Our crews inspect power lines and pipelines and patrol borders from vans, using hired aircraft.
We want our own battery-powered six-rotor inspection drone with a gimbal camera, about 200 a year.

1. It carries the camera or, in its place, a payload of up to 9 kg and 200 mm height. Our payloads fix with four M4 screws on 124 × 172 mm.
2. Ready to fly with the camera it weighs 13.6 kg. At take-off it never exceeds 25 kg, our permit's limit.
3. Without camera or payload it hovers for 75 minutes to empty packs, on 1,030 W.
4. It runs at 44.4 V from two of our stock packs: 22.2 V, 30 Ah, 210 × 90 × 65 mm, 2.57 kg each.
5. Each rotor position takes 80 N of lift at full throttle.
6. It spans at most 2.5 m over the turning propellers. For transport the body fits a case of 750 × 750 × 600 mm, and no loose item is longer than 1.0 m.
7. Crews rig it and change packs without tools.
8. The camera turns endlessly, looks from straight down to 25° above the horizon, stays level in a 30° bank and slews at 100°/s. It holds our zoom block (42 × 42 × 52 mm, 35 mm lens, 150 g) and thermal core (28 × 28 × 30 mm, 70 g).
9. It lands by itself at 0.5 m/s, fully loaded, even on one side first.
10. It flies in light rain.
11. Cost: about €7,000 to make without packs and cameras, and at most €40,000 for tooling.
12. We have machining, sheet-metal and tube work, printing, plastics forming, painting and electronics assembly. Regional suppliers offer castings, forgings, extrusions, mouldings, springs, heat treatment and laminates. We don't laminate ourselves.

# The design

## What 80 N at the end of an arm means

The span limit allows long arms, so the rotor's lift governs the structure. With motors 775 mm from the centre, 80 N gives 80 × 0.66 = 53 N m where an arm meets the frame. The other cases are a full-load hover (23.5 kg, 38 N a rotor), 9 kg hung underneath, and a landing at 0.5 m/s on one skid.

## Three choices that set the layout

| Question | Chosen | Alternative | Why it loses |
|---|---|---|---|
| Structure | aluminium frame and arms, nylon fairing | bought carbon laminates | about 2 kg lighter, but a hull and six arms laid up by hand per aircraft work against the €7,000 |
| Transport | arms that plug in | arms hinged at the stubs | arm and pod reach 518 mm past the stub; folded down they pass the floor, which is 375 mm below, and folded sideways or up they leave the case |
| Rotors | 28 inch on a 1,550 mm circle | 31 inch on 1,712 mm, the span limit | saves a tenth of the ideal power, but arm with propeller is 0.99 m long and hover torque rises to 1.35 of the motor's 1.5 N m |

The 28 inch discs pass each other with 775 − 711 = 64 mm between tips.

The cost choice has a price: the aircraft weighs 14.5 kg bare and 15.6 kg with the camera. That is over the brief's weight, so the laminates must come after all.

## Carrying the lift past the battery hatch

A 2 mm nylon hull with a big hatch can't take 53 N m. It is only a fairing. Inside it, six 42 × 1 tubes run from the stubs into cast roots, which are screwed between a floor plate and a deck, both 2.5 mm thick. The plates' mid-planes are 28.5 mm apart, so each root loads them with 53 / 0.0285 = 1.9 kN, shared by four M3 screws per face. The hatch's rim need not carry any of this.

At the root's mouth the tube sees 80 × 606 / 1,290 mm³ = 38 MPa. The roots' cheeks thicken to 8 mm beside an R10 blend; I estimate 90 MPa there, against a yield of 165 MPa after T6 treatment.

Payload and legs share two crossbars under the belly. Four M4 posts screw into them on 124 × 172 mm, so the 1 mm sheets of the gimbal's box don't carry the 9 kg.

## A joint that crews close by hand

Each arm has a spigot with two lands that enter a socket in the stub. They take the moment over about 47 mm: 36.6 N m / 0.047 = 0.8 kN. With 0.06 mm of play the motor can move about 0.6 mm either way. The threaded collar only holds the arm in, so hand torque is enough.

The collar slides back on the arm. The key is in its slot 12 mm before home and the contacts meet at 7 mm; only then does the thread start. Alternate arms have the key turned by 90°, so an upswept arm can't stand upright in a stub for the other propeller hand.

A rubber friction ring alone could let a collar shake loose and free its arm in flight. So each stub has a catch of 0.5 mm spring-hard strip under two of its rivets, with a tab that stands 0.9 mm deep in one of the collar's 24 flutes. A thumb lifts it by 1 mm, with about 5 N, while the collar is turned tight. Let go, it drops into a flute within 15°, which is 0.06 mm of thread. I estimate that it holds against 3 N m.

## What each axis needs and has

Rotor power is ideal power over a figure of merit of 0.65. Gimbal torques assume full speed in 0.1 s and estimated masses.

| Axis | Needs | Motor gives | Bearings and structure |
|---|---|---|---|
| Rotor, full-load hover | 371 W at 2,910 rpm = 1.2 N m | 1.5 N m rated | two 6801 |
| Rotor, 80 N | 1,115 W at 4,200 rpm = 2.5 N m | 3 N m peak | 80 N axial; 3 mm motor plate |
| Pan | 0.8 kg at 50 mm: 0.04 N m | 0.06 N m | two 6700, cast arm |
| Roll | 0.6 kg at 45 mm: 0.025 N m | 0.06 N m | two 6700, about 55 N each from the overhung ball |
| Tilt | 0.45 kg at 40 mm: 0.015 N m | 0.06 N m | two 6700, and a 688 opposite |

All drives are direct. Gears would add backlash to the picture and aren't needed for torque.

Keeping level in a bank asks for the roll axis, and endless pan for a slip ring. The small motors work only if the gimbal is balanced. The ball therefore stands 18.5 mm ahead of the pan axis, against the roll motor. A brass bearing carrier weighs against the tilt motor, and steel washers in a slot trim each ball. Rubber dampers carry the whole gimbal.

## Legs that spring

The four legs are 14 × 1 steel tube. At a yield of 1,400 MPa each carries 124 mm³ × 1,400 / 225 mm = 770 N. I estimate 26 mm of travel there, so four absorb 40 J. A full-load landing at 0.5 m/s brings 3 J. The legs' height leaves about 265 mm under the payload posts and 106 mm under the ball.

## Materials and processes at 200 aircraft a year

| Pieces | Material | Process and what it asks |
|---|---|---|
| Hull | PA6 | rotational moulding: one even wall, openings routed afterwards |
| Lid | PC | vacuum forming of 1.5 mm sheet |
| Arms, spars | aluminium 6061-T6 | drawn tube, rolled to R800 or sawn |
| Roots, pods, pan arm, yoke | aluminium A356 | investment casting; 1,200 roots and as many pods a year repay their dies; seats milled |
| Couplings, feet, pan mount, mast | aluminium 6061-T6 | turning |
| Frame, motor and box plates | aluminium 6061-T6 | laser cutting: no tooling |
| Collar catches | stainless steel 304, spring-hard | laser cutting and bending |
| Crossbars; skids | aluminium 7075-T6 | milling; sawn tube |
| Legs | 42CrMo4 steel | bent soft, then hardened |
| Ball shells, cradle | PA12 | powder printing: 200 sets don't repay injection moulds |
| Pads, gasket, sleeves | foam, silicone | cut from sheet or tube |
| Boards | FR4 | etched and soldered |

Motors, speed controllers, propellers, connectors, radios, flight controller, satellite antenna, hinge, latch and dampers are bought.

## Current out, video back

A full-load hover draws about 2,500 W / 44.4 V = 56 A. The packs join in series on a power board with two 125 A fuses side by side. Each arm has its own 60 A fuse, and plugs at board, coupling and controller. Leads pass through the forks of the roots and lie in waves in the arms, so that a motor unit can be lifted out. Gimbal leads beyond the pan motor go through the slip ring, and those that run on twist in the hollow roll and tilt shafts.

## Building and servicing

1. Floor plate and roots go into the hull and the crossbars under it; then the electronics go in.
2. Spars slide in through the stubs and are bonded and riveted, two of each stub's rivets passing through the collar's catch.
3. Legs, skids and antenna follow, then the deck.
4. The gimbal is built and balanced aside, and fitted on its tray.
5. Arms, packs and lid follow; propellers come last.

In service the gimbal comes off by four M3 screws and one plug. Four screws under a pod and one plug free its motor unit.

## Check against the brief

Hover power is W^1.5 / √(2ρA) with A = 2.38 m², at 58 % overall efficiency, plus electronics. The packs hold 1,332 Wh.

| Target | Verdict |
|---|---|
| 9 kg, 200 mm tall, M4 on 124 × 172 | fits: posts on 2 × 62 by 2 × 86 mm, 265 mm free below; lifts: 38 of 80 N a rotor; strength to be tested |
| 13.6 kg with camera | missed: 15.6 kg. Frame, arms and hull must become carbon laminates: 15.6 − 2 = 13.6 kg, with none to spare, so they must also save what the stronger frame adds. The 2 kg is an estimate, over half of what these parts weigh now, so the laminates' weight has to be worked out first, and their price with it. The aerials must move out of the carbon hull |
| 25 kg at take-off | met as drawn: 14.5 + 9 = 23.5 kg; the changes below may add 1.5 kg at most |
| 75 minutes on 1,030 W, bare | missed: 65 minutes on 1,230 W; 57 minutes with the camera. Bare, 2 kg less would bring 1,230 × (12.5 / 14.5)^1.5 = 980 W and 81 minutes; a hover test must prove it, since the 2 kg and the 58 % are estimates |
| 44.4 V, stock packs | met: 2 × 22.2 V; the packs' corners reach 137 mm from the centre, the hatch 140 mm |
| 80 N a rotor | tubes met: 38 MPa, and 3 × 80 × 409 / 1,165 = 84 MPa at the edge of the arm's drain hole, against a yield of 240, and ±42 MPa between idle and full throttle, against a fatigue strength of about 95; roots, pods, couplings, frame plates and the laminates that replace these tubes to be tested |
| 2.5 m span | met: 2.26 m |
| Case; loose items | met: 651 × 643 × 495 mm in 750 × 750 × 600; 0.87 m of 1.0 |
| No tools | met: collars, catches, latch, straps and plugs work by hand |
| Camera | both blocks fit, reaching 55 of the ball's inner 58 mm; joint ranges met in level flight: endless, 90° down to 30° up, ±40°; toward the low side of a 30° bank it looks no higher than the horizon (a question to the buyer: is 25° up needed there too? It takes 30 + 25 = 55° of tilt and a ball hung lower on longer legs, which must still fit the 600 mm case); from atan(332 / 1,112) = 17° up it looks through the rotors, so the buyer must say whether that picture will do, or the ball must hang lower for this too; 120°/s to be tested |
| Landing at 0.5 m/s | to be tested, as is whether the flight controller holds that speed when it lands by itself; on one skid with 9 kg the frame may set from 0.55 m/s, so it must be strengthened |
| Light rain | to be tested |
| Cost | not costed: the pieces have to be priced against €7,000, and all moulds and dies, the laminates' too, against €40,000; metal arms, laser-cut plates and printed shells serve it, but the laminates that the weight asks for replace the arms and the frame's plates, and work against it |

Weak spots, all still open:

- Aluminium costs the flight time. The laminates must win it back: larger propellers take a tenth off 1,230 W, which gives only 72 minutes.
- The frame's lowest mode is estimated at 18 Hz. It lies below the rotors' 37 to 70 Hz, but they pass it when starting. How far the arms swing then has to be worked out, and the new frame stiffened to suit.
- The thin lid flexes, so its gasket keeps out splashes only. A formed bead must stiffen it before the rain test.
- A catch locks its collar wherever it stops under the tab, so crews must feel that each collar is tight before they let the catch go. If they don't lift the catch, its tab stops the collar 8 − 0.5 = 7.5 mm short of home. That feels tight too, but it isn't locked, and the arm can slide out until its contacts part at 7 mm. So crews must also see that each collar has closed up to its stub. An arm can't hang on that alone: each stub must get a switch that lets the motors start only when its collar is home.
- The frame sets before the legs do, so plates and roots need inspection after any hard landing. A bent root missed under the packs can cost an arm in flight: plates and roots must be strengthened, and the legs tempered softer, until the legs set first. By how much has to be worked out, and it adds weight.

I have yet to draw these changes into the model that follows. I won't release it before the stronger frame, the softer legs, the collar switches, the stiffer lid and the laminates are in and the open tests are passed.

design.py (build123d, millimetres) builds the pieces and their assembly, and ends with product, the parts list, where each made piece names the folder of its shop programs. Its other words: bodies: what moves as one, the first standing still; joins: how the copies of a body hold; joints: a tree, each at 0 in the pose drawn; stops: copies that meet at the end of a range; followers: pushed along until they touch; cables: drawn only; order: each copy with the way it comes from, and how far; show: about six seconds of the product at work; pushed: stays until it is moved on; bends: pressed aside as the other moves; carries: the load of its use; yearly: how many are made in a year; spec: the ratings, loads, sizes and flows of such a product; drives: what moves each axis; tools: tool points with their payload; balances: it walks, flies, swims or balances. Part 1 of 4:

FILE: design.py
"""Hexacopter with plug-in arms and a three-axis ball gimbal. The nose points to +y; heights count from the floor."""
import functools
import math

from build123d import *


LOW = (Align.CENTER, Align.CENTER, Align.MIN)
HIGH = (Align.CENTER, Align.CENTER, Align.MAX)
CLEAR = {2: 2.4, 2.5: 2.9, 3: 3.4, 4: 4.5}  # clearance holes, by thread
PITCH = {2: 0.4, 2.5: 0.45, 3: 0.5, 4: 0.7}
SINK = 2.24  # head of an ISO 10642 screw, in thread diameters

# ---- Airframe
ARMS = 6
MOTOR_R = 775
ARM_Z = 375  # axis of stubs and couplings, and the hull's waist
WALL = 2
DOME_R, DOME_TOP = 195, 493
DOME_Z = DOME_TOP - DOME_R
SEAM_Z = 423
RIM_R = 44  # round of the waist, from the dome to the belly
BELLY_Z = ARM_Z - RIM_R
BELLY_R = math.sqrt((DOME_R - RIM_R) ** 2 - (ARM_Z - DOME_Z) ** 2)
STUB_END, STUB_D, STUB_ROOT_D, STUB_BLEND = 308, 46, 60, 22
STUB_TAPER = (238, 282)
HATCH_R, HATCH_FRONT, HATCH_CORNER = 140, 125, 10  # opening under the lid
GROMMET_AT, GROMMET_D, FEED_D = (0, 58), 14, 3.5
BREATHER_D, BREATHER_R, MESH_D, MESH_T = 20, 47, 26, 0.3  # static ports, cooling air and drains in the belly, over the box's closed roof
ARM_D, ARM_WALL = 40, 1
ARM_START, ARM_BEND_AT, ARM_BEND_R, ARM_SWEEP, ARM_TIP, ARM_BLEND = 328.5, 370, 800, 23, 25, 8
POD_D, POD_Z, POD_TOP, POD_BULGE_R, POD_EDGE, POD_WALL = 102, 425, 490, 150, 7, 1.2
NECK_L, TENON_D, TENON_L = 45, ARM_D - 2 * ARM_WALL - 0.4, 22  # the pod's neck, and its end that is bonded in the tube
VENT_D, VENTS, VENTS_R = 10, 8, 21  # cooling air and rain pass the floor of each pod

# ---- Lid, hinge and latch
LID_SHEET, LID_WALL, LID_R = 1.5, 1.3, 147
GASKET_T, GASKET_GAP, GASKET_R, GASKET_W = 3, 2.2, 148.5, 7
LID_Z = SEAM_Z + GASKET_GAP
LID_RIM_R = GASKET_R - GASKET_W + 0.5  # a land inside the lid presses the gasket, whose push keeps the latch shut
HINGE_L, HINGE_LEAF, HINGE_T, KNUCKLE_D, HINGE_PIN, HINGE_Y = 30, 18, 0.9, 3.6, 1.8, 150
LEAF_HOLES, LEAF_HOLES_Y = [(-10, 0), (10, 0)], HINGE_Y - 13.5
HINGE_HOLES = [(x, LEAF_HOLES_Y) for x, _ in LEAF_HOLES]
HINGE_TOP = SEAM_Z + KNUCKLE_D
NOTCH, NOTCH_Y, NOTCH_TOP = (38, 16), HINGE_Y - 1, HINGE_TOP + 0.4  # in the lid's rim, for the hinge
NOTCH_LIP, NOTCH_LIP_Y = (NOTCH[0] + 4, 6), HINGE_Y - 2.2  # takes the feather edge off the notch
HINGE_BLOCK_W, HINGE_BLOCK_Y, HINGE_BLOCK_H = 42, 126, 10
LID_OPEN, LID_PRESSED = 186, -0.11  # the gasket gives 0.6 at the tail while the latch passes dead centre
LATCH_SLOPE, LATCH_FLAT = 54, 0.5  # the latch's seat: degrees from the crown, and depth of its flat
LATCH_HOLES = [(-6.5, 0), (-17, 0)]
LATCH_T, LATCH_PIVOT, LATCH_OPEN = 0.8, 5, 130
LEVER_TOP, LATCH_TAIL, LATCH_STOP_W = 8.8, -21, 4  # the base's tail is bent up, and the shut lever lands on it
BAIL_D, BAIL_PIVOT, BAIL_REACH, BAIL_W, BAIL_DIP = 1.8, (-4, 0, 3.6), 18.1, 15, 3.2
KEEPER_HOLES = [(6, -4.25), (6, 4.25)]
KEEPER_PLAY = 2  # in the lid's holes: sliding the keeper sets the latch's pull
BACKING_T, BACKING_W = 4, 7.5

# ---- Frame: six spars whose roots are screwed between floor plate and deck
SPAR_D, SPAR_WALL, SPAR_START = 42, 1, 140
FRAME_T, FRAME_R, FRAME_PAD_W, SPOKE_W, FRAME_WINDOW_R = 2.5, 128.5, 48, 10, 80
FRAME_NOTCH_R, FRAME_NOTCH_W = 113, 24  # between the cheeks of each root
LIMITER_D, LIMITER_L = 9, 2.5  # longer than the belly is thick, so that the belly bolts clamp only metal
FLOOR_Z, FLOOR_FLAT = BELLY_Z + LIMITER_L, 112
FLOOR_TOP = FLOOR_Z + FRAME_T
ROOT_H, ROOT_D, ROOT_BLEND, ROOT_BOSS_D, ROOT_TAP = 26, 46, 10, 7, 9
ROOT_CHEEK = [(100.5, 17.6, 20.4), (119, 17.6, 20.4), (128, 17.5, 25.5), (143, 17.5, 25.5), (167, 20, 22)]  # x, inner and outer y: thickest round the blend, where 80 N on the rotor gives 90 MPa; A356-T6 yields at 165
ROOT_SCREWS = [(x, y) for x in (100.5, 123) for y in (-19, 19)]
ROOT_SLEEVE, ROOT_BORE, ROOT_ACCESS = (139, 169), SPAR_D + 0.2, 7  # the sleeve lies beyond the packs; the lower screws are reached through the belly
DECK_Z, DECK_FLAT = FLOOR_TOP + ROOT_H, 98.5

# ---- Arm coupling: z runs outward from the stub's end, x points to the key. Rows are (diameter, z)
COLLAR_THREAD, COLLAR_PITCH = 45, 1.5  # 6g in 6H, greased
ODD_KEY = 90  # the anticlockwise arms have their key at the side, so that no arm stands upright in a stub of the other hand
MOUTH_BORE, NOSE_BORE, NOSE_PLAY, PLUG_D = 37, 31, 0.06, 27  # two lands 45 apart take the arm's moment; the collar only holds the arm in
SOCKET_D, SOCKET_FACE, SOCKET_STEP, PLUG_SEAT, SOCKET_END = SPAR_D - 2 * SPAR_WALL - 0.3, 11, -18, -43, -46
SOCKET_OUT = [(SOCKET_D - 1, SOCKET_END), (SOCKET_D, SOCKET_END + 0.5), (SOCKET_D, 0), (COLLAR_THREAD, 0), (COLLAR_THREAD, SOCKET_FACE - 1), (COLLAR_THREAD - 2, SOCKET_FACE)]
SOCKET_WAIST = (33.6, PLUG_SEAT + 1, SOCKET_STEP - 4)
SOCKET_IN = [(PLUG_D, SOCKET_END), (PLUG_D, PLUG_SEAT), (NOSE_BORE, PLUG_SEAT), (NOSE_BORE, SOCKET_STEP - 3), (MOUTH_BORE, SOCKET_STEP), (MOUTH_BORE, SOCKET_FACE - 1.5),
             (MOUTH_BORE + 1, SOCKET_FACE)]
NOSE_D, NOSE_END, LAND_D, LAND_FROM = NOSE_BORE - NOSE_PLAY, -39, MOUTH_BORE - NOSE_PLAY, -3
SLEEVE_D, SLEEVE_END, FLANGE_D, FLANGE_BACK = ARM_D - 2 * ARM_WALL - 0.3, 55, 43, 15
SEAL_ROOT, SEAL_FROM, SEAL_TO, SEAL_BORE, SEAL_CORD = 34.6, 0, 2.1, 34, 1.5  # both O-rings are greased
BRAKE_ROOT, BRAKE_FROM, BRAKE_TO, BRAKE_BORE = 37.7, 16.5, 18.6, 37.5  # an O-ring under the collar's lip brakes it, and the catch locks it
SPIGOT_OUT = [(NOSE_D - 1, NOSE_END), (NOSE_D, NOSE_END + 1), (NOSE_D, LAND_FROM - 3), (LAND_D, LAND_FROM), (LAND_D, SOCKET_FACE), (FLANGE_D, SOCKET_FACE), (FLANGE_D, FLANGE_BACK),
              (ARM_D, FLANGE_BACK), (ARM_D, ARM_START - STUB_END), (SLEEVE_D, ARM_START - STUB_END), (SLEEVE_D, SLEEVE_END - 0.5), (SLEEVE_D - 0.6, SLEEVE_END)]
SPIGOT_GROOVES = [(SEAL_ROOT, SEAL_FROM, SEAL_TO), (BRAKE_ROOT, BRAKE_FROM, BRAKE_TO)]
SPIGOT_IN = [(PLUG_D + 0.6, NOSE_END), (PLUG_D, NOSE_END + 0.3), (PLUG_D, LAND_FROM - 3), (31.5, LAND_FROM), (31.5, 6), (33.5, 8), (33.5, 20), (35.3, 24), (35.3, SLEEVE_END)]
COLLAR_D, COLLAR_FROM, COLLAR_TO, COLLAR_RELIEF = 51, 0.5, 20, 11
COLLAR_LIP = ARM_D + 0.4  # it slides back over the arm to the rivets, so the arm goes home before the thread starts
COLLAR_OUT = [(COLLAR_D - 1, COLLAR_FROM), (COLLAR_D, COLLAR_FROM + 0.5), (COLLAR_D, COLLAR_TO - 3), (COLLAR_D - 5, COLLAR_TO)]
COLLAR_IN = [(COLLAR_THREAD, COLLAR_FROM), (COLLAR_THREAD, COLLAR_RELIEF), (COLLAR_THREAD + 0.4, COLLAR_RELIEF), (COLLAR_THREAD + 0.4, FLANGE_BACK),
             (COLLAR_LIP + 0.7, FLANGE_BACK), (COLLAR_LIP, FLANGE_BACK + 1), (COLLAR_LIP, COLLAR_TO - 0.5), (COLLAR_LIP + 0.6, COLLAR_TO)]
FLUTES, FLUTE_W, FLUTE_DEPTH = 24, 3, 1.2  # square, for the catch's tab, and open at both ends
CATCH_T, CATCH_W, CATCH_SADDLE, CATCH_FROM = 0.5, 6, 8, 13.5  # a sprung tongue on a saddle, which two of the stub's rivets hold
CATCH_TONGUE = [(STUB_D / 2 + 0.1, -13), (STUB_D / 2 + 0.1, -10.5), (COLLAR_D / 2 + 0.3, -3), (COLLAR_D / 2 + 0.3, 9), (COLLAR_D / 2 + 1.9, 12)]  # its underside: radius and z
CATCH_TAB, CATCH_TAB_Z = (1.7, 5), 5.5  # cut free in the tongue and bent down into a flute
KEY_D, KEY_HOLE, KEY_L, KEY_Z, KEY_FOOT = 4, 3.95, 6, -34, 11.5  # the key also pins the plug; its slot lies behind the seal, and clocks the receptacle
KEYWAY_W, KEYWAY_MOUTH, KEYWAY_FLARE = 4.1, 12, (SOCKET_STEP + 1, SOCKET_STEP - 5)
RIVET_D, RIVET_HOLE, RIVET_ANGLES = 2.4, 2.5, (45, 135, 225, 315)
STUB_RIVETS_Z, STUB_GRIP, ARM_RIVETS_Z, ARM_GRIP, POD_GRIP = -15, (STUB_D - MOUTH_BORE) / 2, 36, 2.4, (ARM_D - TENON_D) / 2 + POD_WALL
DRAIN_D, DRAIN_Z = 3, SLEEVE_END + 3  # at the arm's lowest point, ahead of the plug
CONTACTS = [(-3, -5.5, 4), (-3, 5.5, 4), (6, 0, 3)]  # x, y and diameter of plus, minus and the signal pin
CONTACT_L = 9  # the key is in its slot 12 from home, the contacts meet at 7

# ---- Rotor drive
PLATE_T = 3
MOTOR_PLATE_Z, MOTOR_PLATE_D, PHASE_WINDOW, PHASE_Y = 460, 84, (34, 24), 30
POD_LUGS_R, POD_LUG_W, POD_LUG_T, POD_PILOT_H, POD_ACCESS = 37, 11, 3, 1, 7  # the plate lies in a milled seat; its screws are reached through the pod's floor
MOTOR_Z = MOTOR_PLATE_Z + PLATE_T
MOTOR_D, MOTOR_H, MOTOR_SHAFT = 87, 32, 12
MOTOR_BOLTS_R = 18  # motor base: 4 x M4 on a 36 circle
MOTOR_BEARING, MOTOR_BEARINGS_Z = (12, 21, 5), (2, 19)
PROP_BOLTS_R, PROP_PILOT = 11.5, 4  # propeller: 4 x M3 on a 23 circle
ESC_SIZE, ESC_EARS, ESC_EAR_T, ESC_GAP = (58, 36, 17), 33.5, 5, 2.5
THERMAL_PAD, THERMAL_PAD_T, THERMAL_PAD_HOLE = (54, 40, 3), 3, 8
HUB_D, HUB_H, CLAMP_D, CLAMP_T = 36, 12, 32, 2.5
PROP_Z = MOTOR_Z + MOTOR_H
BLADE = [(6, 40, 0, 11, 6), (20, 38, 3, 10.8, 6), (36, 39, 12, 10, 6.5), (55, 50, 22, 8.5, 7), (80, 63, 22, 7, 6), (115, 68, 16.5, 6, 6), (160, 63, 12, 5.2, 5.5),
         (210, 54, 9.5, 4.3, 5), (260, 43, 7.5, 3.4, 4.5), (305, 32, 6.5, 2.6, 4), (338, 22, 6, 1.8, 3.5), (355.5, 10, 5.5, 1, 3)]  # radius, chord, angle, thickness, height
BLADE_ANGLES = (30, 20, 158, 60, 16, 171)

# ---- Inside the hull
PACK_SIZE, PACK_X = (90, 210, 65), 46
GRIP_PAD, GRIP_PAD_T = (76, 140), 1.5
PACK_Z = DECK_Z + FRAME_T + GRIP_PAD_T
PACK_STOP_W, PACK_STOP_H, PACK_STOP_BEND, PACK_STOP_Y = 46, 22, 6.5, PACK_SIZE[1] / 2 + GRIP_PAD_T  # bent up from the deck's ends, and padded
STOP_PAD_H = PACK_STOP_H - FRAME_T - PACK_STOP_BEND
STRAP_W, STRAP_T, STRAP_Y = 20, 1.5, 55
BOARD_T, BOARD_CORNER, CLINCH_D, CLINCH_L = 1.6, 2, 4.2, 8
SECTORS = (30, 150, 210, 330)  # between the roots, at the sides
POWER_T, POWER_FLAT, POWER_NOTCH, POWER_BOARD_Z = 2, 66, 20, FLOOR_Z + CLINCH_L
POWER_TAIL = [(24, -50), (24, -92), (39, -118), (39, -134)]  # the right half of the tongue that takes the main leads
POWER_POSTS_R, POWER_TAIL_POST = 66, (22, -106)
POWER_TOP = POWER_BOARD_Z + POWER_T
QS10_SIZE, QS10_PITCH, QS10_GRIP, HOOK_PAD = (30, 15, 24), 15, 16, (25, 20, 2)  # each pair lies on its pack, above the hatch's rim, where two hands can pull it apart
TERMINALS_AT, TERMINAL_PIN, TERMINAL_D, TERMINAL_H, MAIN_LEAD_D = (22.5, -123), 6, 8.5, 14, 6.5  # where the sockets' leads end on the board
XT60_SIZE, XT60_PITCH, XT60_PIN, XT60_PINS_X, XT60_GRIP = (16, 8.4, 16), 7.2, 2.5, -13, 10  # the pins' place counts from the mouth
MODULE_SIZE, MODULE_HOLES, EAR_W, EAR_T = (32, 16, 10), [(-20, 0), (20, 0)], 7, 3
MODULES_AT = {"5 V A": (330, 96, 0), "5 V B": (210, 96, 0), "12 V": (150, 86, 5), "receiver": (150, 106, 0), "radio": (30, 108, 0)}  # sector, radius, and to the left
MODULE_PLUGS_R = {"5 V A": 48, "5 V B": 48, "12 V": 48, "receiver": 56, "radio": 48}  # where their leads meet the power board
AUTOPILOT_AT, AUTOPILOT_SIZE, AUTOPILOT_PAD_T = (0, 93), (54, 39, 16), 3
RADIO_SIZE, RADIO_HOLES = (54, 34, 14), [(-31, 0), (31, 0)]
DATA_PLUG_Y, SENSE_PLUG_Y = 8, -8
AERIAL_ANGLES, AERIAL_ARC, AERIAL_W, AERIAL_T = (150, 30), 12, 10, 0.6  # on the waist, clear of the metal plates

LEG_D, LEG_WALL, LEG_Y, LEG_Z = 14, 1, 75, 321
LEG_BORE, LEAD_IN = LEG_D + 0.1, 0.4  # in crossbar and foot: the tube is used as drawn
LEG_START, LEG_STRAIGHT, LEG_BENDS = 58, 33, [(40, 135), (40, 370)]  # bends: angle, radius
LEG_ANGLE = sum(angle for angle, _ in LEG_BENDS)
BRACKET_SIZE, BRACKET_R, BRACKET_X = (36, 34, 19), 3, 72  # the ends of a crossbar
CROSSBAR_WEB, CROSSBAR_BLEND, CROSS_HOLE = 8, 8, 3.1
BRACKET_HOLES = [(-10, -11), (-10, 11), (10, 11)]  # outward from the middle of each end
BOX_POSTS, PAYLOAD_POSTS, INNER_BOLTS = [[(sx * (BRACKET_X + x), sy * (LEG_Y + y)) for sx in (1, -1) for sy in (1, -1)] for x, y in BRACKET_HOLES[::-1]]
BELLY_BOLTS = INNER_BOLTS + PAYLOAD_POSTS  # a payload takes the gimbal's place, on four posts of its own: M4 on 124 x 172
FOOT_D, FOOT_TOP, FOOT_SEAT, FOOT_PIN_Z, FOOT_PIN_D, FOOT_PIN_L = 17, 30, 9, 20, 3, 16
SKID_D, SKID_WALL, SKID_L = 12, 1.5, 640
SKID_PLUG_HEAD, SKID_PLUG_L = 1.5, 8
SLEEVE_OD, SLEEVE_L, RING_OD, RING_L, RUBBER_BORE = 21, 192, 17, 8, 11  # the rubber is stretched over the skid
LEG_DROP = LEG_BENDS[0][1] + (LEG_BENDS[1][1] - LEG_BENDS[0][1]) * math.cos(math.radians(LEG_BENDS[0][0])) - LEG_BENDS[1][1] * math.cos(math.radians(LEG_ANGLE))
LEG_END = (LEG_Z - LEG_DROP - SLEEVE_OD / 2) / math.sin(math.radians(LEG_ANGLE)) - FOOT_SEAT  # the last straight brings the sleeves to the floor

# ---- Payload box
BOX_T, BOX_SIZE, BOX_H, BOX_WAIST = 1, (182, 188), 45, 175.5
BOX_TOP_Z = BELLY_Z - BRACKET_SIZE[2] - BOX_T
BOX_FLOOR_Z = BOX_TOP_Z - BOX_H - BOX_T
BOX_END_Y, BOX_SIDE_X, TAB_W, TAB_AT = 91.25, 87, 14, 40  # middles of the walls
BAY_SIZE, BAY_Y = (118, 126), -14  # the floor's opening, which the damper plate passes
TRAY_T, TRAY_LAP, TRAY_EAR, NECK_HOLE = 1.5, 3, 11, 50  # the gimbal comes off with its tray, by four screws and one plug
TRAY_SCREWS = [(x, BAY_Y + y) for x in (-66, 66) for y in (-45, 45)]
DAMPER_H, DAMPER_NECK, DAMPERS = 14, 8, [(x, y) for x in (-48, 48) for y in (-38, 38)]
DAMPER_PLATE_Z, DAMPER_PLATE_T = BOX_FLOOR_Z + DAMPER_H, 2
GIMBAL_BOARD, GIMBAL_BOARD_Y = (76, 52), -46
GIMBAL_POSTS = [(x, y) for x in (-34, 34) for y in (-22, 22)]
GIMBAL_PLUGS = {"feed": (0, -21), "slip ring": (-12, 21), "pan": (11, 21)}  # on the gimbal board
GIMBAL_BOARD_Z = DAMPER_PLATE_Z + CLINCH_L

# ---- Gimbal, about the ball's centre
BALL_AT, BALL_R, BALL_WALL, BALL_FLAT = (0, 18.5, 166), 60, 1.6, 54.5  # the ball stands ahead of the pan axis, to balance the roll motor
GM_D, GM_H, GM_BOLTS_R, GM_BORE, GM_TAP = 35, 20, 11, 7, 4.5  # gimbal motor: 4 x M2.5 on a 22 circle in each face
GM_BEARING, GM_BEARINGS_Z = (10, 15, 4), (2, 10.5)
GM_PLUG, GM_PLUG_R, GM_PLUG_SUNK, LEAD_HOLE, LEAD_BUSH_L = (2.8, 7, 5), 11.5, 3.5, 8, 10  # a six-way socket in each stator's face, and the hole that passes its plug
SHAFT_WAY, SHAFT_BUSH_BORE = 9, 7.6  # a nylon bush lines each web where the leads twist
CAP_D, CAP_T, WEB_T, BARREL_DEPTH, CHEEK_DEPTH, PILOT_H = 36, 2.5, 2.5, 12, 8, 1
NECK_OD, NECK_BORE, PAN_FACE_Z, PAN_SKIRT = 43, 39, 249, 9
PAN_MOUNT_Z = PAN_FACE_Z + PAN_SKIRT + 0.5
PAN_MOUNT_H = DAMPER_PLATE_Z - PAN_MOUNT_Z
SLIP_RING_D, SLIP_RING_L, SET_SCREW_Z, SET_SCREW_L = 12.5, 18, 16.5, 10
PAN_MOUNT_STEP, PAN_MOUNT_TOP_D = 13, 34
PAN_MOUNT_OUT = [(NECK_OD - 0.6, 0), (NECK_OD, 0.3), (NECK_OD, PAN_MOUNT_STEP), (PAN_MOUNT_TOP_D, PAN_MOUNT_STEP), (PAN_MOUNT_TOP_D, PAN_MOUNT_H - 0.3), (PAN_MOUNT_TOP_D - 0.6, PAN_MOUNT_H)]
PAN_MOUNT_IN = [(GM_D + 1.1, 0), (GM_D + 0.1, 0.5), (GM_D + 0.1, PAN_FACE_Z + GM_H - PAN_MOUNT_Z), (SLIP_RING_D + 0.1, PAN_FACE_Z + GM_H - PAN_MOUNT_Z), (SLIP_RING_D + 0.1, PAN_MOUNT_H)]
BAR_W, BAR_BEND, BAR_WALL = 24, 55, 2
ROLL_OD, ROLL_BORE, ROLL_RANGE, TILT_RANGE = 45, 42, 40, (-90, 30)
YOKE_IN, YOKE_OUT, YOKE_H, YOKE_GROOVE, ROLL_PIN_R = 61.5, 67.5, 22, 12, 19
CHEEK_D, CHEEK_X = 42, BALL_FLAT + 1
CAP_OUT = [(CAP_D - 1, 0), (CAP_D, 0.5), (CAP_D, CAP_T)]
IDLE_BEARING, IDLE_X = (8, 16, 5), 54  # bearing 688, and its outer face
JOURNAL_D, AXLE_SHOULDER = IDLE_BEARING[0] - 0.01, CHEEK_X + CHEEK_DEPTH - IDLE_X - 0.8  # the bearing floats on its journal; the motor locates the ball
AXLE_OUT = CAP_OUT + [(10, CAP_T), (10, AXLE_SHOULDER), (JOURNAL_D, AXLE_SHOULDER), (JOURNAL_D, AXLE_SHOULDER + 6.5), (JOURNAL_D - 1, AXLE_SHOULDER + 7)]
CRADLE_X, CRADLE_T, CRADLE_R, CRADLE_HOLE = CHEEK_X - GM_H, 4.5, 23, 29
CARRIER_L, CARRIER_T, CARRIER_BOLTS_R = IDLE_X - CRADLE_X, 2, 18.5
CARRIER_OUT = [(CRADLE_HOLE - 1.2, -2), (CRADLE_HOLE - 0.2, -1.5), (CRADLE_HOLE - 0.2, 0), (44, 0), (44, CARRIER_T), (20, CARRIER_T), (20, CARRIER_L - 0.3), (19.4, CARRIER_L)]
IDLE_SEAT_D = IDLE_BEARING[1] - 0.01  # N7, a light press
CARRIER_IN = [(14, -2), (14, CARRIER_L - IDLE_BEARING[2]), (IDLE_SEAT_D, CARRIER_L - IDLE_BEARING[2]), (IDLE_SEAT_D, CARRIER_L - 0.3), (IDLE_SEAT_D + 0.6, CARRIER_L)]
STOP_PIN_R, STOP_PIN_ANGLE = 16, 150
SHELL_SCREWS, LUG_T = [(x, z) for x in (-26.5, 26.5) for z in (-32, 32)], 4
WINDOWS, WINDOW_Y, WINDOW_T, FASCIA = [(-19, 40), (26, 30)], 40, 2, (92, 48)  # height and diameter of the zoom and the thermal window
WINDOW_LEDGES = (2, 3)  # each window is glued on a ledge; the zoom lens slides into its own
SHELF_Z, SHELF_T, ZOOM_W, THERMAL_W, THERMAL_BACK = 2, 2.5, 42, 28, -12
ZOOM_SCREWS, ZOOM_SLIDE = [(x, y) for x in (-17, 17) for y in (-9, 9)], 3  # the zoom camera slides in slots, to balance the ball fore and aft
THERMAL_SCREWS = (-10, 10)
THERMAL_WALL_T, THERMAL_WALL_H = 3, 31
THERMAL_RIB_T, THERMAL_RIB_H = 1.5, 12  # two ribs brace the thermal camera's wall, and fall to this height at the trim wall, under its nut
TRIM_D, TRIM_T, TRIM_WEIGHTS = 20, 2, 6  # their number balances the ball about the tilt axis, and their place in the slot about the roll axis
TRIM_AT, TRIM_WALL, TRIM_SLIDE = (0, -31, WINDOWS[1][0]), (32, 3), 20  # the thermal camera's screws are reached through the slot
IMU_BOARD, IMU_AT, IMU_HOLES = (54, 28), (0, 5, 8), [(-22, -10), (22, 10)]  # under the thermal core, with its sockets at either side
IMU_PLUGS = {"loom": (21, -4), "zoom": (-21, -2), "thermal": (-21, 8)}

# ---- Satellite antenna
MAST_X, BAND_W, BAND_T, BAND_PAD, BAND_PAD_W, BAND_SLIT, BAND_LUG = 231, 12, 1.5, 34, 26, 3, 36
MAST_D, MAST_BORE, MAST_L = 27, 24, 49
MAST_WAY, MAST_SCREWS = LEAD_HOLE, [(0, -9), (0, 9)]  # the way passes the lead's six-way plug
MAST_THREAD, MAST_PITCH = 15.875, 2.309  # 5/8-11 UNC, the standard mount of a satellite antenna
MAST_FOOT_D, MAST_FOOT_H, MAST_FOOT_FLOOR = 30, 13, 4
MAST_FOOT_OUT = [(MAST_FOOT_D, 0), (MAST_FOOT_D, MAST_FOOT_H - 0.3), (MAST_FOOT_D - 0.6, MAST_FOOT_H)]
MAST_FOOT_IN = [(MAST_WAY, 0), (MAST_WAY, MAST_FOOT_FLOOR), (MAST_D + 0.1, MAST_FOOT_FLOOR), (MAST_D + 0.1, MAST_FOOT_H - 0.3), (MAST_D + 0.7, MAST_FOOT_H)]
MAST_OUT = [(MAST_D - 0.6, 0), (MAST_D, 0.3), (MAST_D, MAST_L - 0.3), (MAST_D - 0.6, MAST_L), (12.5, MAST_L), (12.5, MAST_L + 4), (MAST_THREAD, MAST_L + 4),
            (MAST_THREAD, MAST_L + 12.5), (12.9, MAST_L + 14)]
MAST_IN = [(MAST_BORE + 0.6, 0), (MAST_BORE, 0.3), (MAST_BORE, MAST_L - 4), (MAST_WAY, MAST_L - 4), (MAST_WAY, MAST_L + 14)]
MAST_Z = ARM_Z + BAND_PAD + MAST_FOOT_FLOOR
PUCK_D, PUCK_H, PUCK_BOSS, PUCK_SEAM = 84, 33, (34, 8), 17


# ---------------------------------------------------------------- frames and sketches
def frame(origin, z, x):
    return Plane(origin, x_dir=x, z_dir=z).location


def circle_of(radius, count=4, start=45):
    return [(radius * math.cos(a := math.radians(start + 360 * k / count)), radius * math.sin(a)) for k in range(count)]


def on_dome(slope, radius):
    """A frame on the tail of the dome, so many degrees from the crown: z points out, x up the slope."""
    return Pos(0, 0, DOME_Z) * Rot(slope, 0, 0) * Pos(0, 0, radius) * Rot(0, 0, 90)


def around(angles, radius, z):
    """Frames on a cylinder about Z, each with its z pointing outward."""
    return [Rot(0, 0, a) * Pos(radius, 0, z) * Rot(0, 90, 0) for a in angles]


def half_section(outside, inside=None):
    """What is revolved about Z to give a turned piece."""
    inside = inside or [(0, outside[0][1]), (0, outside[-1][1])]
    with BuildSketch(Plane.XZ) as section:
        Polygon(*[(d / 2, z) for d, z in outside + inside[::-1]], align=None)
    return section.sketch


def bore_of(d, outside):
    return [(d, outside[0][1]), (d, outside[-1][1])]


FLIP = Rot(180, 0, 0)
LATCH_FLAT_AT = on_dome(LATCH_SLOPE, DOME_R - LATCH_FLAT)
LATCH_AT = LATCH_FLAT_AT * Pos(10, 0, 0)
BAIL_AT = LATCH_AT * Pos(BAIL_PIVOT) * Rot(0, BAIL_DIP, 0)
BAIL_END = (BAIL_AT * Pos(BAIL_REACH, 0, 0)).position - Vector(0, 0, DOME_Z)
KEEPER_LEAD = 4  # from the bail to the middle of the keeper's flat
KEEPER_SLOPE = math.degrees(math.atan2(-BAIL_END.Y, BAIL_END.Z) - math.asin(KEEPER_LEAD / BAIL_END.length))
KEEPER_R = math.sqrt(BAIL_END.length ** 2 - KEEPER_LEAD ** 2) - BAIL_PIVOT[2]
KEEPER_AT = on_dome(KEEPER_SLOPE, KEEPER_R) * Pos(-KEEPER_LEAD - BAIL_D / 2, 0, 0)  # its hook bears on the bail
ARM_TURNS = [Rot(0, 0, 360 * k / ARMS) for k in range(ARMS)]
COUPLING = frame((STUB_END, 0, ARM_Z), (1, 0, 0), (0, 0, 1))
COUPLINGS = [turn * COUPLING * Rot(0, 0, ODD_KEY * (k % 2)) for k, turn in enumerate(ARM_TURNS)]
KEY_AT, = around([0], KEY_FOOT, KEY_Z)
PODS = [turn * Pos(MOTOR_R, 0, 0) for turn in ARM_TURNS]
ROTORS = [Pos(pod.position) * Rot(0, 0, angle) for pod, angle in zip(PODS, BLADE_ANGLES)]
STUB_RIVETS = around(RIVET_ANGLES, STUB_D / 2, STUB_RIVETS_Z)
ARM_RIVETS = around(RIVET_ANGLES, ARM_D / 2, ARM_RIVETS_Z)
DRAIN_AT, = around([180], ARM_D / 2, DRAIN_Z)
ARM_END = Pos(ARM_BEND_AT, 0, ARM_Z + ARM_BEND_R) * Rot(0, -ARM_SWEEP, 0) * Pos(ARM_TIP, 0, -ARM_BEND_R) * frame((0, 0, 0), (-1, 0, 0), (0, 0, -1))  # z points into the tube, x down
POD_NECK = Pos(-MOTOR_R, 0, 0) * ARM_END
POD_RIVET, = around([0], ARM_D / 2, TENON_L / 2)
POD_LUGS = circle_of(POD_LUGS_R)
FRAME_SCREWS = [tuple((turn * Pos(p)).position)[:2] for turn in ARM_TURNS for p in ROOT_SCREWS]
BREATHERS = [tuple((Rot(0, 0, angle) * Pos(BREATHER_R, 0)).position)[:2] for angle in SECTORS]
BALL = Pos(BALL_AT)
PAN_MOTOR = frame((0, 0, PAN_FACE_Z + GM_H), (0, 0, -1), (1, 0, 0))
PAN_SEAT = frame((0, -BALL_AT[1], PAN_FACE_Z - BALL_AT[2]), (0, 0, 1), (0, -1, 0))
ROLL_SEAT = frame((0, -YOKE_OUT - GM_H, 0), (0, 1, 0), (0, 0, 1))
TILT_SEAT = frame((CHEEK_X, 0, 0), (-1, 0, 0), (0, -1, 0))
IDLE_SEAT = frame((-CHEEK_X, 0, 0), (1, 0, 0), (0, 1, 0))
CARRIER_AT = frame((-CRADLE_X, 0, 0), (-1, 0, 0), (0, 1, 0))
STOP_PIN_AT = Rot(0, 0, STOP_PIN_ANGLE) * Pos(STOP_PIN_R, 0, CAP_T - CHEEK_DEPTH)
ROLL_PIN_AT = ROLL_SEAT * Pos(-ROLL_PIN_R, 0, GM_H - 4)
SET_SCREW_AT, = around([180], SLIP_RING_D / 2 + SET_SCREW_L, SET_SCREW_Z)
GM_BOLTS = circle_of(GM_BOLTS_R)


# ---------------------------------------------------------------- hull and lid
@functools.cache
def hull_skin(wall=0, end=STUB_END):
    """The hull as one solid; with a wall, the room inside it."""
    with BuildSketch(Plane.XZ) as saucer:
        with BuildLine():
            shoulder = Vector(0, DOME_Z) + Vector(BELLY_R, ARM_Z - DOME_Z).normalized() * (DOME_R - wall)
            rim = (math.sqrt((DOME_R - wall) ** 2 - (SEAM_Z - wall - DOME_Z) ** 2), SEAM_Z - wall)
            Polyline((BELLY_R, BELLY_Z + wall), (0, BELLY_Z + wall), (0, SEAM_Z - wall), rim)
            RadiusArc(rim, shoulder, DOME_R - wall)
            ThreePointArc(shoulder, (BELLY_R + RIM_R - wall, ARM_Z), (BELLY_R, BELLY_Z + wall))
        make_face()
    with BuildSketch(Plane.XY.offset(ARM_Z)) as taper:
        with BuildLine():
            root, tip = (STUB_TAPER[0], STUB_ROOT_D / 2 - wall), (STUB_TAPER[1], STUB_D / 2 - wall)
            Spline(root, tip, tangents=[(1, 0), (1, 0)])
            Polyline(tip, (end, tip[1]), (end, 0), (BELLY_R, 0), (BELLY_R, root[1]), root)
        make_face()
    stub = revolve(taper.sketch, Axis((0, 0, ARM_Z), (1, 0, 0)))
    with BuildPart() as skin:
        revolve(saucer.sketch.rotate(Axis.Z, 30), Axis.Z)
        with PolarLocations(0, ARMS):
            add(stub)
        roots = skin.edges().filter_by(GeomType.BSPLINE).filter_by(lambda e: math.hypot(e.center().X, e.center().Y) < BELLY_R + RIM_R + 1)
        fillet(roots, STUB_BLEND + wall)
        with Locations(LATCH_FLAT_AT * Pos(0, 0, -wall)):
            Cylinder(16, 2, align=LOW, mode=Mode.SUBTRACT)
    return skin.part


def hatch_outline():
    with BuildSketch() as hatch:
        Circle(HATCH_R)
        with Locations((0, HATCH_FRONT - HATCH_R)):
            Rectangle(3 * HATCH_R, 2 * HATCH_R, mode=Mode.INTERSECT)
        fillet(hatch.vertices().group_by(Axis.Y)[-1], HATCH_CORNER)
    return hatch.sketch


# Drilled holes of the thin walls: a frame on the outer face with z pointing out, and the diameter.
HULL_HOLES = [
    *[(at * rivet, RIVET_HOLE) for at in COUPLINGS for rivet in STUB_RIVETS],
    *[(Pos(x, y, BELLY_Z) * FLIP, LIMITER_D + 0.2) for x, y in BELLY_BOLTS],
    *[(Pos(x, y, SEAM_Z), CLEAR[2.5]) for x, y in HINGE_HOLES],
    *[(LATCH_AT * Pos(p), CLEAR[2.5]) for p in LATCH_HOLES],
    *[(Pos(x, y, BELLY_Z) * FLIP, ROOT_ACCESS) for x, y in FRAME_SCREWS],
    *[(Pos(x, y, BELLY_Z) * FLIP, BREATHER_D) for x, y in BREATHERS],
    (Pos(*GROMMET_AT, BELLY_Z) * FLIP, GROMMET_D),
    (Pos(MAST_X, 0, ARM_Z + STUB_ROOT_D / 2), MAST_WAY),
]
ARM_HOLES = [*[(COUPLING * rivet, RIVET_HOLE) for rivet in ARM_RIVETS], (ARM_END * POD_RIVET, RIVET_HOLE), (COUPLING * DRAIN_AT, DRAIN_D)]
POD_HOLES = [
    *[(Pos(x, y, POD_Z) * FLIP, POD_ACCESS) for x, y in POD_LUGS],
    *[(Pos(x, y, POD_Z) * FLIP, VENT_D) for x, y in [(0, 0), *circle_of(VENTS_R, VENTS, 180 / VENTS)]],
    (POD_NECK * POD_RIVET * Pos(0, 0, (TENON_D - ARM_D) / 2), RIVET_HOLE),
]
LID_HOLES = [(KEEPER_AT * Pos(p), 2.5 + KEEPER_PLAY) for p in KEEPER_HOLES]


def drills(holes):
    return [at * Solid.make_cylinder(d / 2, 2 * WALL, Plane.XY.offset(-1.5 * WALL)) for at, d in holes]


def make_body():
    with BuildPart() as hull:
        add(hull_skin())
        add(hull_skin(WALL, STUB_END + 1), mode=Mode.SUBTRACT)
        extrude(Pos(0, 0, SEAM_Z) * hatch_outline(), amount=2 * WALL, both=True, mode=Mode.SUBTRACT)
        with Locations(*COUPLINGS):
            Cylinder(ROOT_BORE / 2, STUB_END - STUB_TAPER[0], align=HIGH, mode=Mode.SUBTRACT)
        add(drills(HULL_HOLES), mode=Mode.SUBTRACT)
    return hull.part


def lid_skin(wall=0, foot=LID_Z):
    with BuildPart() as dome:
        with Locations((0, 0, DOME_Z)):
            Sphere(DOME_R - wall)
        split(bisect_by=Plane.XY.offset(foot))
        split(bisect_by=Plane(KEEPER_AT).offset(-wall), keep=Keep.BOTTOM)
    return dome.part


def make_lid():
    with BuildPart() as lid:
        add(lid_skin())
        add(lid_skin(LID_WALL, SEAM_Z), mode=Mode.SUBTRACT)
        with Locations((0, 0, SEAM_Z)):
            Cylinder(LID_R, DOME_R, align=LOW, mode=Mode.INTERSECT)
        with BuildSketch(Plane.XY.offset(NOTCH_TOP)):
            with Locations((0, NOTCH_Y)):
                SlotOverall(*NOTCH)
        extrude(amount=-KNUCKLE_D, mode=Mode.SUBTRACT)
        with BuildSketch(Plane.XY.offset(SEAM_Z)):
            with Locations((0, NOTCH_LIP_Y)):
                SlotOverall(*NOTCH_LIP)
        extrude(amount=HINGE_BLOCK_H, mode=Mode.SUBTRACT)
        add(drills(LID_HOLES), mode=Mode.SUBTRACT)
    return lid.part


def make_lid_rim():
    """A wedge bonded round the inside of the lid, from one side of the hinge block to the other."""
    with BuildPart() as rim:
        with BuildSketch(Plane.XZ):
            with Locations((0, DOME_Z)):
                Circle(DOME_R - LID_WALL - 0.1)
            with Locations((LID_RIM_R, LID_Z)):
                Rectangle(GASKET_W, 3.5, align=Align.MIN, mode=Mode.INTERSECT)
        revolve(axis=Axis.Z)
        with Locations((0, HINGE_Y, LID_Z)):
            Box(HINGE_BLOCK_W + 1, HINGE_Y, HINGE_BLOCK_H, mode=Mode.SUBTRACT)
    return rim.part


def make_mesh():
    with BuildPart() as mesh:
        Cylinder(MESH_D / 2, MESH_T, align=LOW)
        with GridLocations(4, 4, 4, 4):
            Box(3, 3, 3 * MESH_T, mode=Mode.SUBTRACT)  # the weave
    return mesh.part


def make_lid_gasket():
    """A foam ring that steps round the hinge."""
    with BuildPart() as gasket:
        with BuildSketch():
            Circle(GASKET_R - GASKET_W)
            with Locations((0, HINGE_BLOCK_Y)):
                Rectangle(HINGE_BLOCK_W, HINGE_Y, align=(Align.CENTER, Align.MIN), mode=Mode.SUBTRACT)
        opening = extrude(amount=GASKET_T, mode=Mode.PRIVATE)
        Cylinder(GASKET_R, GASKET_T, align=LOW)
        add(opening, mode=Mode.SUBTRACT)
        with Locations((0, HINGE_Y, 0)):
            Box(HINGE_L + 2, 2 * HINGE_LEAF + 2, 3 * GASKET_T, mode=Mode.SUBTRACT)
    return gasket.part


def make_hinge_block():
    """Bonded in the lid; it takes the moving leaf and presses the gasket behind it."""
    with BuildPart() as block:
        with Locations((0, HINGE_BLOCK_Y, LID_Z)):
            Box(HINGE_BLOCK_W, HINGE_Y - HINGE_BLOCK_Y, HINGE_BLOCK_H, align=(Align.CENTER, Align.MIN, Align.MIN))
        with Locations((0, 0, DOME_Z)):
            Sphere(DOME_R - LID_WALL - 0.1, mode=Mode.INTERSECT)
        with Locations((0, HINGE_Y, HINGE_TOP)):
            Box(HINGE_L + 1, 2 * HINGE_LEAF + 1, KNUCKLE_D, align=HIGH, mode=Mode.SUBTRACT)
        with Locations(*[(x, y, HINGE_TOP) for x, y in HINGE_HOLES]):
            Cylinder(1.5, 4.8, align=LOW, mode=Mode.SUBTRACT)
    return block.part


def backing_plate(holes, thread):
    """A tapped strip behind a thin skin."""
    with BuildPart() as strip:
        with BuildSketch():
            SlotCenterPoint((Vector(holes[0]) + Vector(holes[1])) / 2, holes[1], BACKING_W)
            with Locations(*holes):
                Circle(thread / 2, mode=Mode.SUBTRACT)
        extrude(amount=BACKING_T)
    return strip.part


def make_hinge_backing():
    return backing_plate(LEAF_HOLES, 2)


def make_latch_backing():
    return backing_plate(LATCH_HOLES, 2.5)


def make_keeper_backing():
    return backing_plate(KEEPER_HOLES, 2.5)


def hinge_leaf(side, knuckles):
    """One leaf of the shut hinge, about its pin: side -1 lies below, 1 above."""
    with BuildPart() as leaf:
        with Locations((0, -(HINGE_LEAF + KNUCKLE_D / 2 + 0.2) / 2, side * (KNUCKLE_D - HINGE_T) / 2)):
            Box(HINGE_L, HINGE_LEAF - KNUCKLE_D / 2 - 0.2, HINGE_T)
        for k in knuckles:
            x, wide = (k - 2) * HINGE_L / 5, HINGE_L / 5 - 0.15 * (side > 0)
            with Locations((x, -KNUCKLE_D / 2, side * (KNUCKLE_D - HINGE_T) / 2)):
                Box(wide, KNUCKLE_D, HINGE_T)
            with Locations((x, 0, 0)):
                Cylinder(KNUCKLE_D / 2, wide, rotation=(0, 90, 0))
        Cylinder(HINGE_PIN / 2 + 0.03, HINGE_L, rotation=(0, 90, 0), mode=Mode.SUBTRACT)
        with Locations(*[Location((x, y - HINGE_Y, side * (KNUCKLE_D / 2 - HINGE_T)), (90 + 90 * side, 0, 0)) for x, y in HINGE_HOLES]):
            CounterSinkHole(1.4, SINK, 2, counter_sink_angle=90)
    return leaf.part


def make_hinge_fixed_leaf():
    return hinge_leaf(-1, (0, 2, 4))


def make_hinge_moving_leaf():
    return hinge_leaf(1, (1, 3))


def make_latch_base():
    ear, wide = 2.7, 7.5
    with BuildPart() as base:
        with Locations((ear, 0, 0)):
            Box(ear - LATCH_TAIL, wide, LATCH_T, align=(Align.MAX, Align.CENTER, Align.MIN))
        fillet(base.edges().filter_by(Axis.Z).group_by(Axis.X)[0], 1.5)
        with Locations((LATCH_TAIL, 0, 0)):
            Box(LATCH_T, LATCH_STOP_W, LEVER_TOP - LATCH_T, align=(Align.MIN, Align.CENTER, Align.MIN))
        with BuildSketch(Plane.XZ):
            with Locations((0, LATCH_PIVOT)):
                Circle(ear)
            Rectangle(2 * ear, LATCH_PIVOT, align=(Align.CENTER, Align.MIN))
        extrude(amount=wide / 2, both=True)
        with Locations((0, 0, LATCH_T)):
            Box(3 * ear, wide - 2 * LATCH_T, 2 * LATCH_PIVOT, align=LOW, mode=Mode.SUBTRACT)
        with Locations(*LATCH_HOLES):
            Cylinder(1.35, 2 * LATCH_T, mode=Mode.SUBTRACT)
        with Locations((0, 0, LATCH_PIVOT)):
            Cylinder(1, 10.8, rotation=(90, 0, 0))
            with Locations((0, -5.1, 0), (0, 5.1, 0)):
                Cylinder(1.6, 0.6, rotation=(90, 0, 0))
    return base.part


def make_latch_lever():
    wide, top, tail = 9.4, LEVER_TOP, -25
    with BuildPart() as lever:
        with BuildSketch(Plane.XZ):
            with Locations((0, LATCH_PIVOT)):
                Circle(top - LATCH_PIVOT)
            with Locations(BAIL_PIVOT[::2]):
                Circle(BAIL_D / 2 + LATCH_T)
            with Locations((-18, top - LATCH_T)):
                Circle(LATCH_T)
            make_hull()
        extrude(amount=wide / 2, both=True)
        with Locations((0, 0, top - LATCH_T)):
            Box(-2 * tail, wide - 2 * LATCH_T, top, align=HIGH, mode=Mode.SUBTRACT)
        with Locations((5, 0, top)):
            Box(10, wide - 2 * LATCH_T, 4 * LATCH_T, mode=Mode.SUBTRACT)
        with BuildSketch(Plane.XZ):
            Polygon((-17.5, top - LATCH_T), (-17.5, top), (LATCH_TAIL, top), (tail, top + 2 * LATCH_T), (tail, top + LATCH_T), (LATCH_TAIL, top - LATCH_T), align=None)
        extrude(amount=wide / 2, both=True)
        fillet(lever.edges().filter_by(Axis.Z).group_by(Axis.X)[0], 1.3)
        with Locations((0, 0, LATCH_PIVOT)):
            Cylinder(1.05, 2 * wide, rotation=(90, 0, 0), mode=Mode.SUBTRACT)
        with Locations(BAIL_PIVOT):
            Cylinder(BAIL_D / 2 + 0.05, 2 * wide, rotation=(90, 0, 0), mode=Mode.SUBTRACT)
    return lever.part


def make_latch_bail():
    y = (BAIL_W - BAIL_D) / 2
    with BuildPart() as bail:
        with BuildLine():
            path = FilletPolyline((-1, -y), (BAIL_REACH, -y), (BAIL_REACH, y), (-1, y), radius=2.3)
        with BuildSketch(Plane(path @ 0, z_dir=(1, 0, 0))):
            Circle(BAIL_D / 2)
        sweep(path=path)
        with Locations((0, -y + 1.4, 0), (0, y - 1.4, 0)):
            Cylinder(BAIL_D / 2 - 0.02, 2.8, rotation=(90, 0, 0))
    return bail.part


def make_keeper():
    curl = 5
    with BuildPart() as keeper:
        with Locations((0.2, 0, 0)):
            Box(9.3, BAIL_W, LATCH_T, align=(Align.MIN, Align.CENTER, Align.MIN))
        fillet(keeper.edges().filter_by(Axis.Z), 1.2)
        with BuildSketch(Plane.XZ):
            with BuildLine():
                Polyline((0, curl), (0, LATCH_T), (1, LATCH_T), (1, 0), (-LATCH_T, 0), (-LATCH_T, curl))
                RadiusArc((-LATCH_T, curl), (BAIL_D, curl + BAIL_D + LATCH_T), BAIL_D + LATCH_T)
                Line((BAIL_D, curl + BAIL_D + LATCH_T), (BAIL_D, curl + BAIL_D))
                RadiusArc((0, curl), (BAIL_D, curl + BAIL_D), BAIL_D)
            make_face()
        extrude(amount=BAIL_W / 4, both=True)
        with Locations(*KEEPER_HOLES):
            Cylinder(1.35, 2 * LATCH_T, mode=Mode.SUBTRACT)
    return keeper.part

# ---------------------------------------------------------------- arm and coupling
def make_arm():
    with BuildLine() as spine:
        run = Line((ARM_START, ARM_Z), (ARM_BEND_AT, ARM_Z))
        run = JernArc(run @ 1, run % 1, ARM_BEND_R, ARM_SWEEP)
        PolarLine(run @ 1, ARM_TIP, ARM_SWEEP)
    with BuildPart() as arm:
        with BuildSketch(Plane((ARM_START, 0, ARM_Z), z_dir=(1, 0, 0))):
            Circle(ARM_D / 2)
            Circle(ARM_D / 2 - ARM_WALL, mode=Mode.SUBTRACT)
        sweep(path=Plane.XZ * spine.wire())
        add(drills(ARM_HOLES), mode=Mode.SUBTRACT)
    return arm.part


@functools.cache
def pod_skin(wall=0, over=0):
    """Barrel, neck and tenon as one solid, about the motor's axis; with a wall, the room inside them, which runs out at both mouths."""
    neck, tenon = ARM_D - 2 * wall, TENON_D - 2 * wall
    with BuildPart() as skin:
        with BuildSketch(Plane.XZ) as barrel:
            with Locations((POD_D / 2 - POD_BULGE_R, (POD_Z + POD_TOP) / 2)):
                Circle(POD_BULGE_R - wall)
            with Locations((0, POD_Z + wall)):
                Rectangle(POD_D, POD_TOP + over - POD_Z - wall, align=Align.MIN, mode=Mode.INTERSECT)
            fillet(barrel.vertices().group_by(Axis.Y)[0].sort_by(Axis.X)[-1], POD_EDGE - wall)
        revolve(axis=Axis.Z)
        rows = [(neck, -NECK_L), (neck, -2 * wall), (tenon, 0), *([(tenon, TENON_L + over)] if wall else [(tenon, TENON_L - 0.5), (tenon - 1, TENON_L)])]
        with Locations(POD_NECK):
            add(revolve(half_section(rows), Axis.Z, mode=Mode.PRIVATE))
        fillet(skin.edges().filter_by(GeomType.BSPLINE), ARM_BLEND + wall)
    return skin.part


def pod_core():
    """The room in the pod, less the four lugs that carry the motor plate."""
    with BuildPart() as core:
        add(pod_skin(POD_WALL, 6))
        with BuildSketch(Plane.XY.offset(MOTOR_PLATE_Z - POD_LUG_T)):
            with PolarLocations(POD_D / 2, len(POD_LUGS), 45):
                SlotCenterToCenter(POD_D - 2 * POD_LUGS_R, POD_LUG_W)
        extrude(amount=POD_LUG_T + POD_PILOT_H, mode=Mode.SUBTRACT)
    return core.part


def make_pod():
    with BuildPart() as pod:
        add(pod_skin())
        add(pod_core(), mode=Mode.SUBTRACT)
        with Locations((0, 0, MOTOR_PLATE_Z)):
            Cylinder(MOTOR_PLATE_D / 2 + 0.1, 2 * POD_PILOT_H, align=LOW, mode=Mode.SUBTRACT)
            with Locations(*POD_LUGS):
                Cylinder(CLEAR[3] / 2, POD_LUG_T, align=HIGH, mode=Mode.SUBTRACT)
        add(drills(POD_HOLES), mode=Mode.SUBTRACT)
    return pod.part


def ring_of(root, start, end):
    """What is cut away to leave a groove."""
    return half_section([(COLLAR_D, start), (COLLAR_D, end)], [(root, start), (root, end)])


def keyway_outline():
    """The socket's flared slot, seen from the side: its y is the socket's z."""
    mouth, throat = KEYWAY_FLARE
    half = [(KEYWAY_W / 2, SOCKET_END - 4), (KEYWAY_W / 2, throat), (KEYWAY_MOUTH / 2, mouth - 1), (KEYWAY_MOUTH / 2, mouth + 2)]
    with BuildSketch() as slot:
        Polygon(*half, *[(-y, z) for y, z in half[::-1]], align=None)
        fillet([v for v in slot.vertices() if abs(v.X) > KEYWAY_W or v.Y < SOCKET_END], 1.6)
    return slot.sketch


def make_socket():
    with BuildPart() as socket:
        revolve(half_section(SOCKET_OUT, SOCKET_IN), Axis.Z)
        revolve(ring_of(*SOCKET_WAIST), Axis.Z, mode=Mode.SUBTRACT)
        extrude(Plane.YZ * keyway_outline(), amount=SOCKET_D, dir=(1, 0, 0), mode=Mode.SUBTRACT)
        with Locations(*STUB_RIVETS):
            Hole(RIVET_HOLE / 2, STUB_GRIP + 1)
    return socket.part


def make_spigot():
    with BuildPart() as spigot:
        revolve(half_section(SPIGOT_OUT, SPIGOT_IN), Axis.Z)
        for groove in SPIGOT_GROOVES:
            revolve(ring_of(*groove), Axis.Z, mode=Mode.SUBTRACT)
        with Locations(KEY_AT):
            Cylinder(KEY_HOLE / 2, KEY_L, align=LOW, mode=Mode.SUBTRACT)
        with Locations(*ARM_RIVETS):
            Hole(RIVET_HOLE / 2, ARM_GRIP + 1)
    return spigot.part


def make_collar():
    with BuildPart() as collar:
        revolve(half_section(COLLAR_OUT, COLLAR_IN), Axis.Z)
        with PolarLocations(COLLAR_D / 2, FLUTES):
            Box(2 * FLUTE_DEPTH, FLUTE_W, 3 * COLLAR_TO, mode=Mode.SUBTRACT)
    return collar.part


def make_collar_catch():
    """It sits on the stub's mouth; its tab keeps the collar from turning until a thumb lifts the tongue."""
    tongue_x, (drop, long) = CATCH_TONGUE[2][0], CATCH_TAB
    with BuildPart() as catch:
        add(Pos(0, 0, STUB_RIVETS_Z) * tube(STUB_D + 2 * CATCH_T, STUB_D, CATCH_SADDLE))
        with Locations((CATCH_FROM, 0, STUB_RIVETS_Z)):
            Box(STUB_D, 2 * STUB_D, STUB_D, align=(Align.MIN, Align.CENTER, Align.CENTER), mode=Mode.INTERSECT)
        with BuildSketch(Plane.XZ):
            Polygon(*CATCH_TONGUE, *[(x + CATCH_T, z) for x, z in CATCH_TONGUE[::-1]], align=None)
        extrude(amount=CATCH_W / 2, both=True)
        with Locations((tongue_x, CATCH_T / 2, CATCH_TAB_Z)):
            Box(drop, drop, long, align=(Align.CENTER, Align.MIN, Align.CENTER), mode=Mode.SUBTRACT)
        with Locations((tongue_x + CATCH_T, 0, CATCH_TAB_Z)):
            Box(drop, CATCH_T, long, align=(Align.MAX, Align.CENTER, Align.CENTER))
        with Locations(*STUB_RIVETS[::3]):
            Cylinder(RIVET_HOLE / 2, 4 * CATCH_T, mode=Mode.SUBTRACT)
    return catch.part


def make_receptacle():
    face = NOSE_END - 1.7
    with BuildPart() as receptacle:
        revolve(half_section([(PLUG_D - 0.1, PLUG_SEAT - 12), (PLUG_D - 0.1, PLUG_SEAT), (NOSE_D - 0.5, PLUG_SEAT), (NOSE_D - 0.5, face)]), Axis.Z)
        with Locations((0, 0, PLUG_SEAT)):
            Box(KEY_FOOT + KEY_L, KEY_D, face - PLUG_SEAT, align=(Align.MIN, Align.CENTER, Align.MIN))  # the lug in the key's slot
        for x, y, d in CONTACTS:
            with Locations((x, y, NOSE_END)):
                Cylinder(d / 2 + 0.02, CONTACT_L + 1, align=HIGH, mode=Mode.SUBTRACT)
    return receptacle.part


def make_arm_plug():
    with BuildPart() as plug:
        revolve(half_section([(NOSE_D - 1.5, NOSE_END - 1.5), (NOSE_D - 1.5, NOSE_END), (PLUG_D - 0.1, NOSE_END), (PLUG_D - 0.1, NOSE_END + 13)]), Axis.Z)
        for x, y, d in CONTACTS:
            with Locations((x, y, NOSE_END)):
                Cylinder(d / 2, CONTACT_L, align=HIGH)
        chamfer(plug.edges().group_by(Axis.Z)[0], 0.6)
        with Locations(KEY_AT):
            Cylinder(KEY_D / 2 + 0.01, KEY_L, align=LOW, mode=Mode.SUBTRACT)
    return plug.part


# ---------------------------------------------------------------- frame
def make_spar():
    """In the coupling's frame."""
    with BuildPart() as spar:
        Cylinder(SPAR_D / 2, STUB_END - SPAR_START, align=HIGH)
        Hole(SPAR_D / 2 - SPAR_WALL)
        with Locations(*STUB_RIVETS):
            Hole(RIVET_HOLE / 2, STUB_GRIP)
    return spar.part


def root_blank(stock=0):
    """A fork, through which the leads pass, under a sleeve for the spar; stock lies on its two faces."""
    inner, outer, (start, end) = ROOT_CHEEK[0][0], ROOT_CHEEK[-1][0], ROOT_SLEEVE
    low, high = FLOOR_TOP - stock, DECK_Z + stock
    with BuildPart() as root:
        with BuildSketch(Plane.XZ) as side:
            Polygon((inner, low), (start - stock, low), (outer, ARM_Z - 10), (outer, ARM_Z), (start, ARM_Z), (start, high), (inner, high), align=None)
            fillet(side.vertices().sort_by_distance((start, high))[0], ROOT_BLEND)
        extrude(amount=ROOT_D, both=True)
        with BuildSketch():
            Polygon(*[(x, y) for x, y, _ in ROOT_CHEEK], *[(x, y) for x, _, y in ROOT_CHEEK[::-1]], align=None)
            mirror(about=Plane.XZ)
        extrude(amount=ARM_Z + ROOT_D, dir=(0, 0, 1), mode=Mode.INTERSECT)
        with Locations(*[(x, y, low) for x, y in ROOT_SCREWS]):
            Cylinder(ROOT_BOSS_D / 2, high - low, align=LOW)
        with Locations(frame((start, 0, ARM_Z), (1, 0, 0), (0, 0, 1))):
            Cylinder(ROOT_D / 2, end - start, align=LOW)
    return root.part


ROOT_MOUTH = frame((ROOT_SLEEVE[1], 0, ARM_Z), (1, 0, 0), (0, 0, 1))


def root_bore(d):
    """With its lead-in."""
    with BuildPart() as bore:
        with Locations(ROOT_MOUTH):
            rows = [(d, ROOT_SLEEVE[0] - ROOT_SLEEVE[1] - 1), (d, (d - ROOT_BORE) / 2 - 0.5), (ROOT_BORE + 1, 0)]
            add(revolve(half_section(rows), Axis.Z, mode=Mode.PRIVATE))
    return bore.part


def make_spar_root():
    with BuildPart() as root:
        add(root_blank())
        add(root_bore(ROOT_BORE), mode=Mode.SUBTRACT)
        with Locations(*[Pos(x, y, z) * turn for x, y in ROOT_SCREWS for z, turn in ((DECK_Z, Rot()), (FLOOR_TOP, FLIP))]):
            Cylinder(1.5, ROOT_TAP, align=HIGH, mode=Mode.SUBTRACT)
            Cylinder(1.25, ROOT_H / 2, align=HIGH, mode=Mode.SUBTRACT)
    return root.part
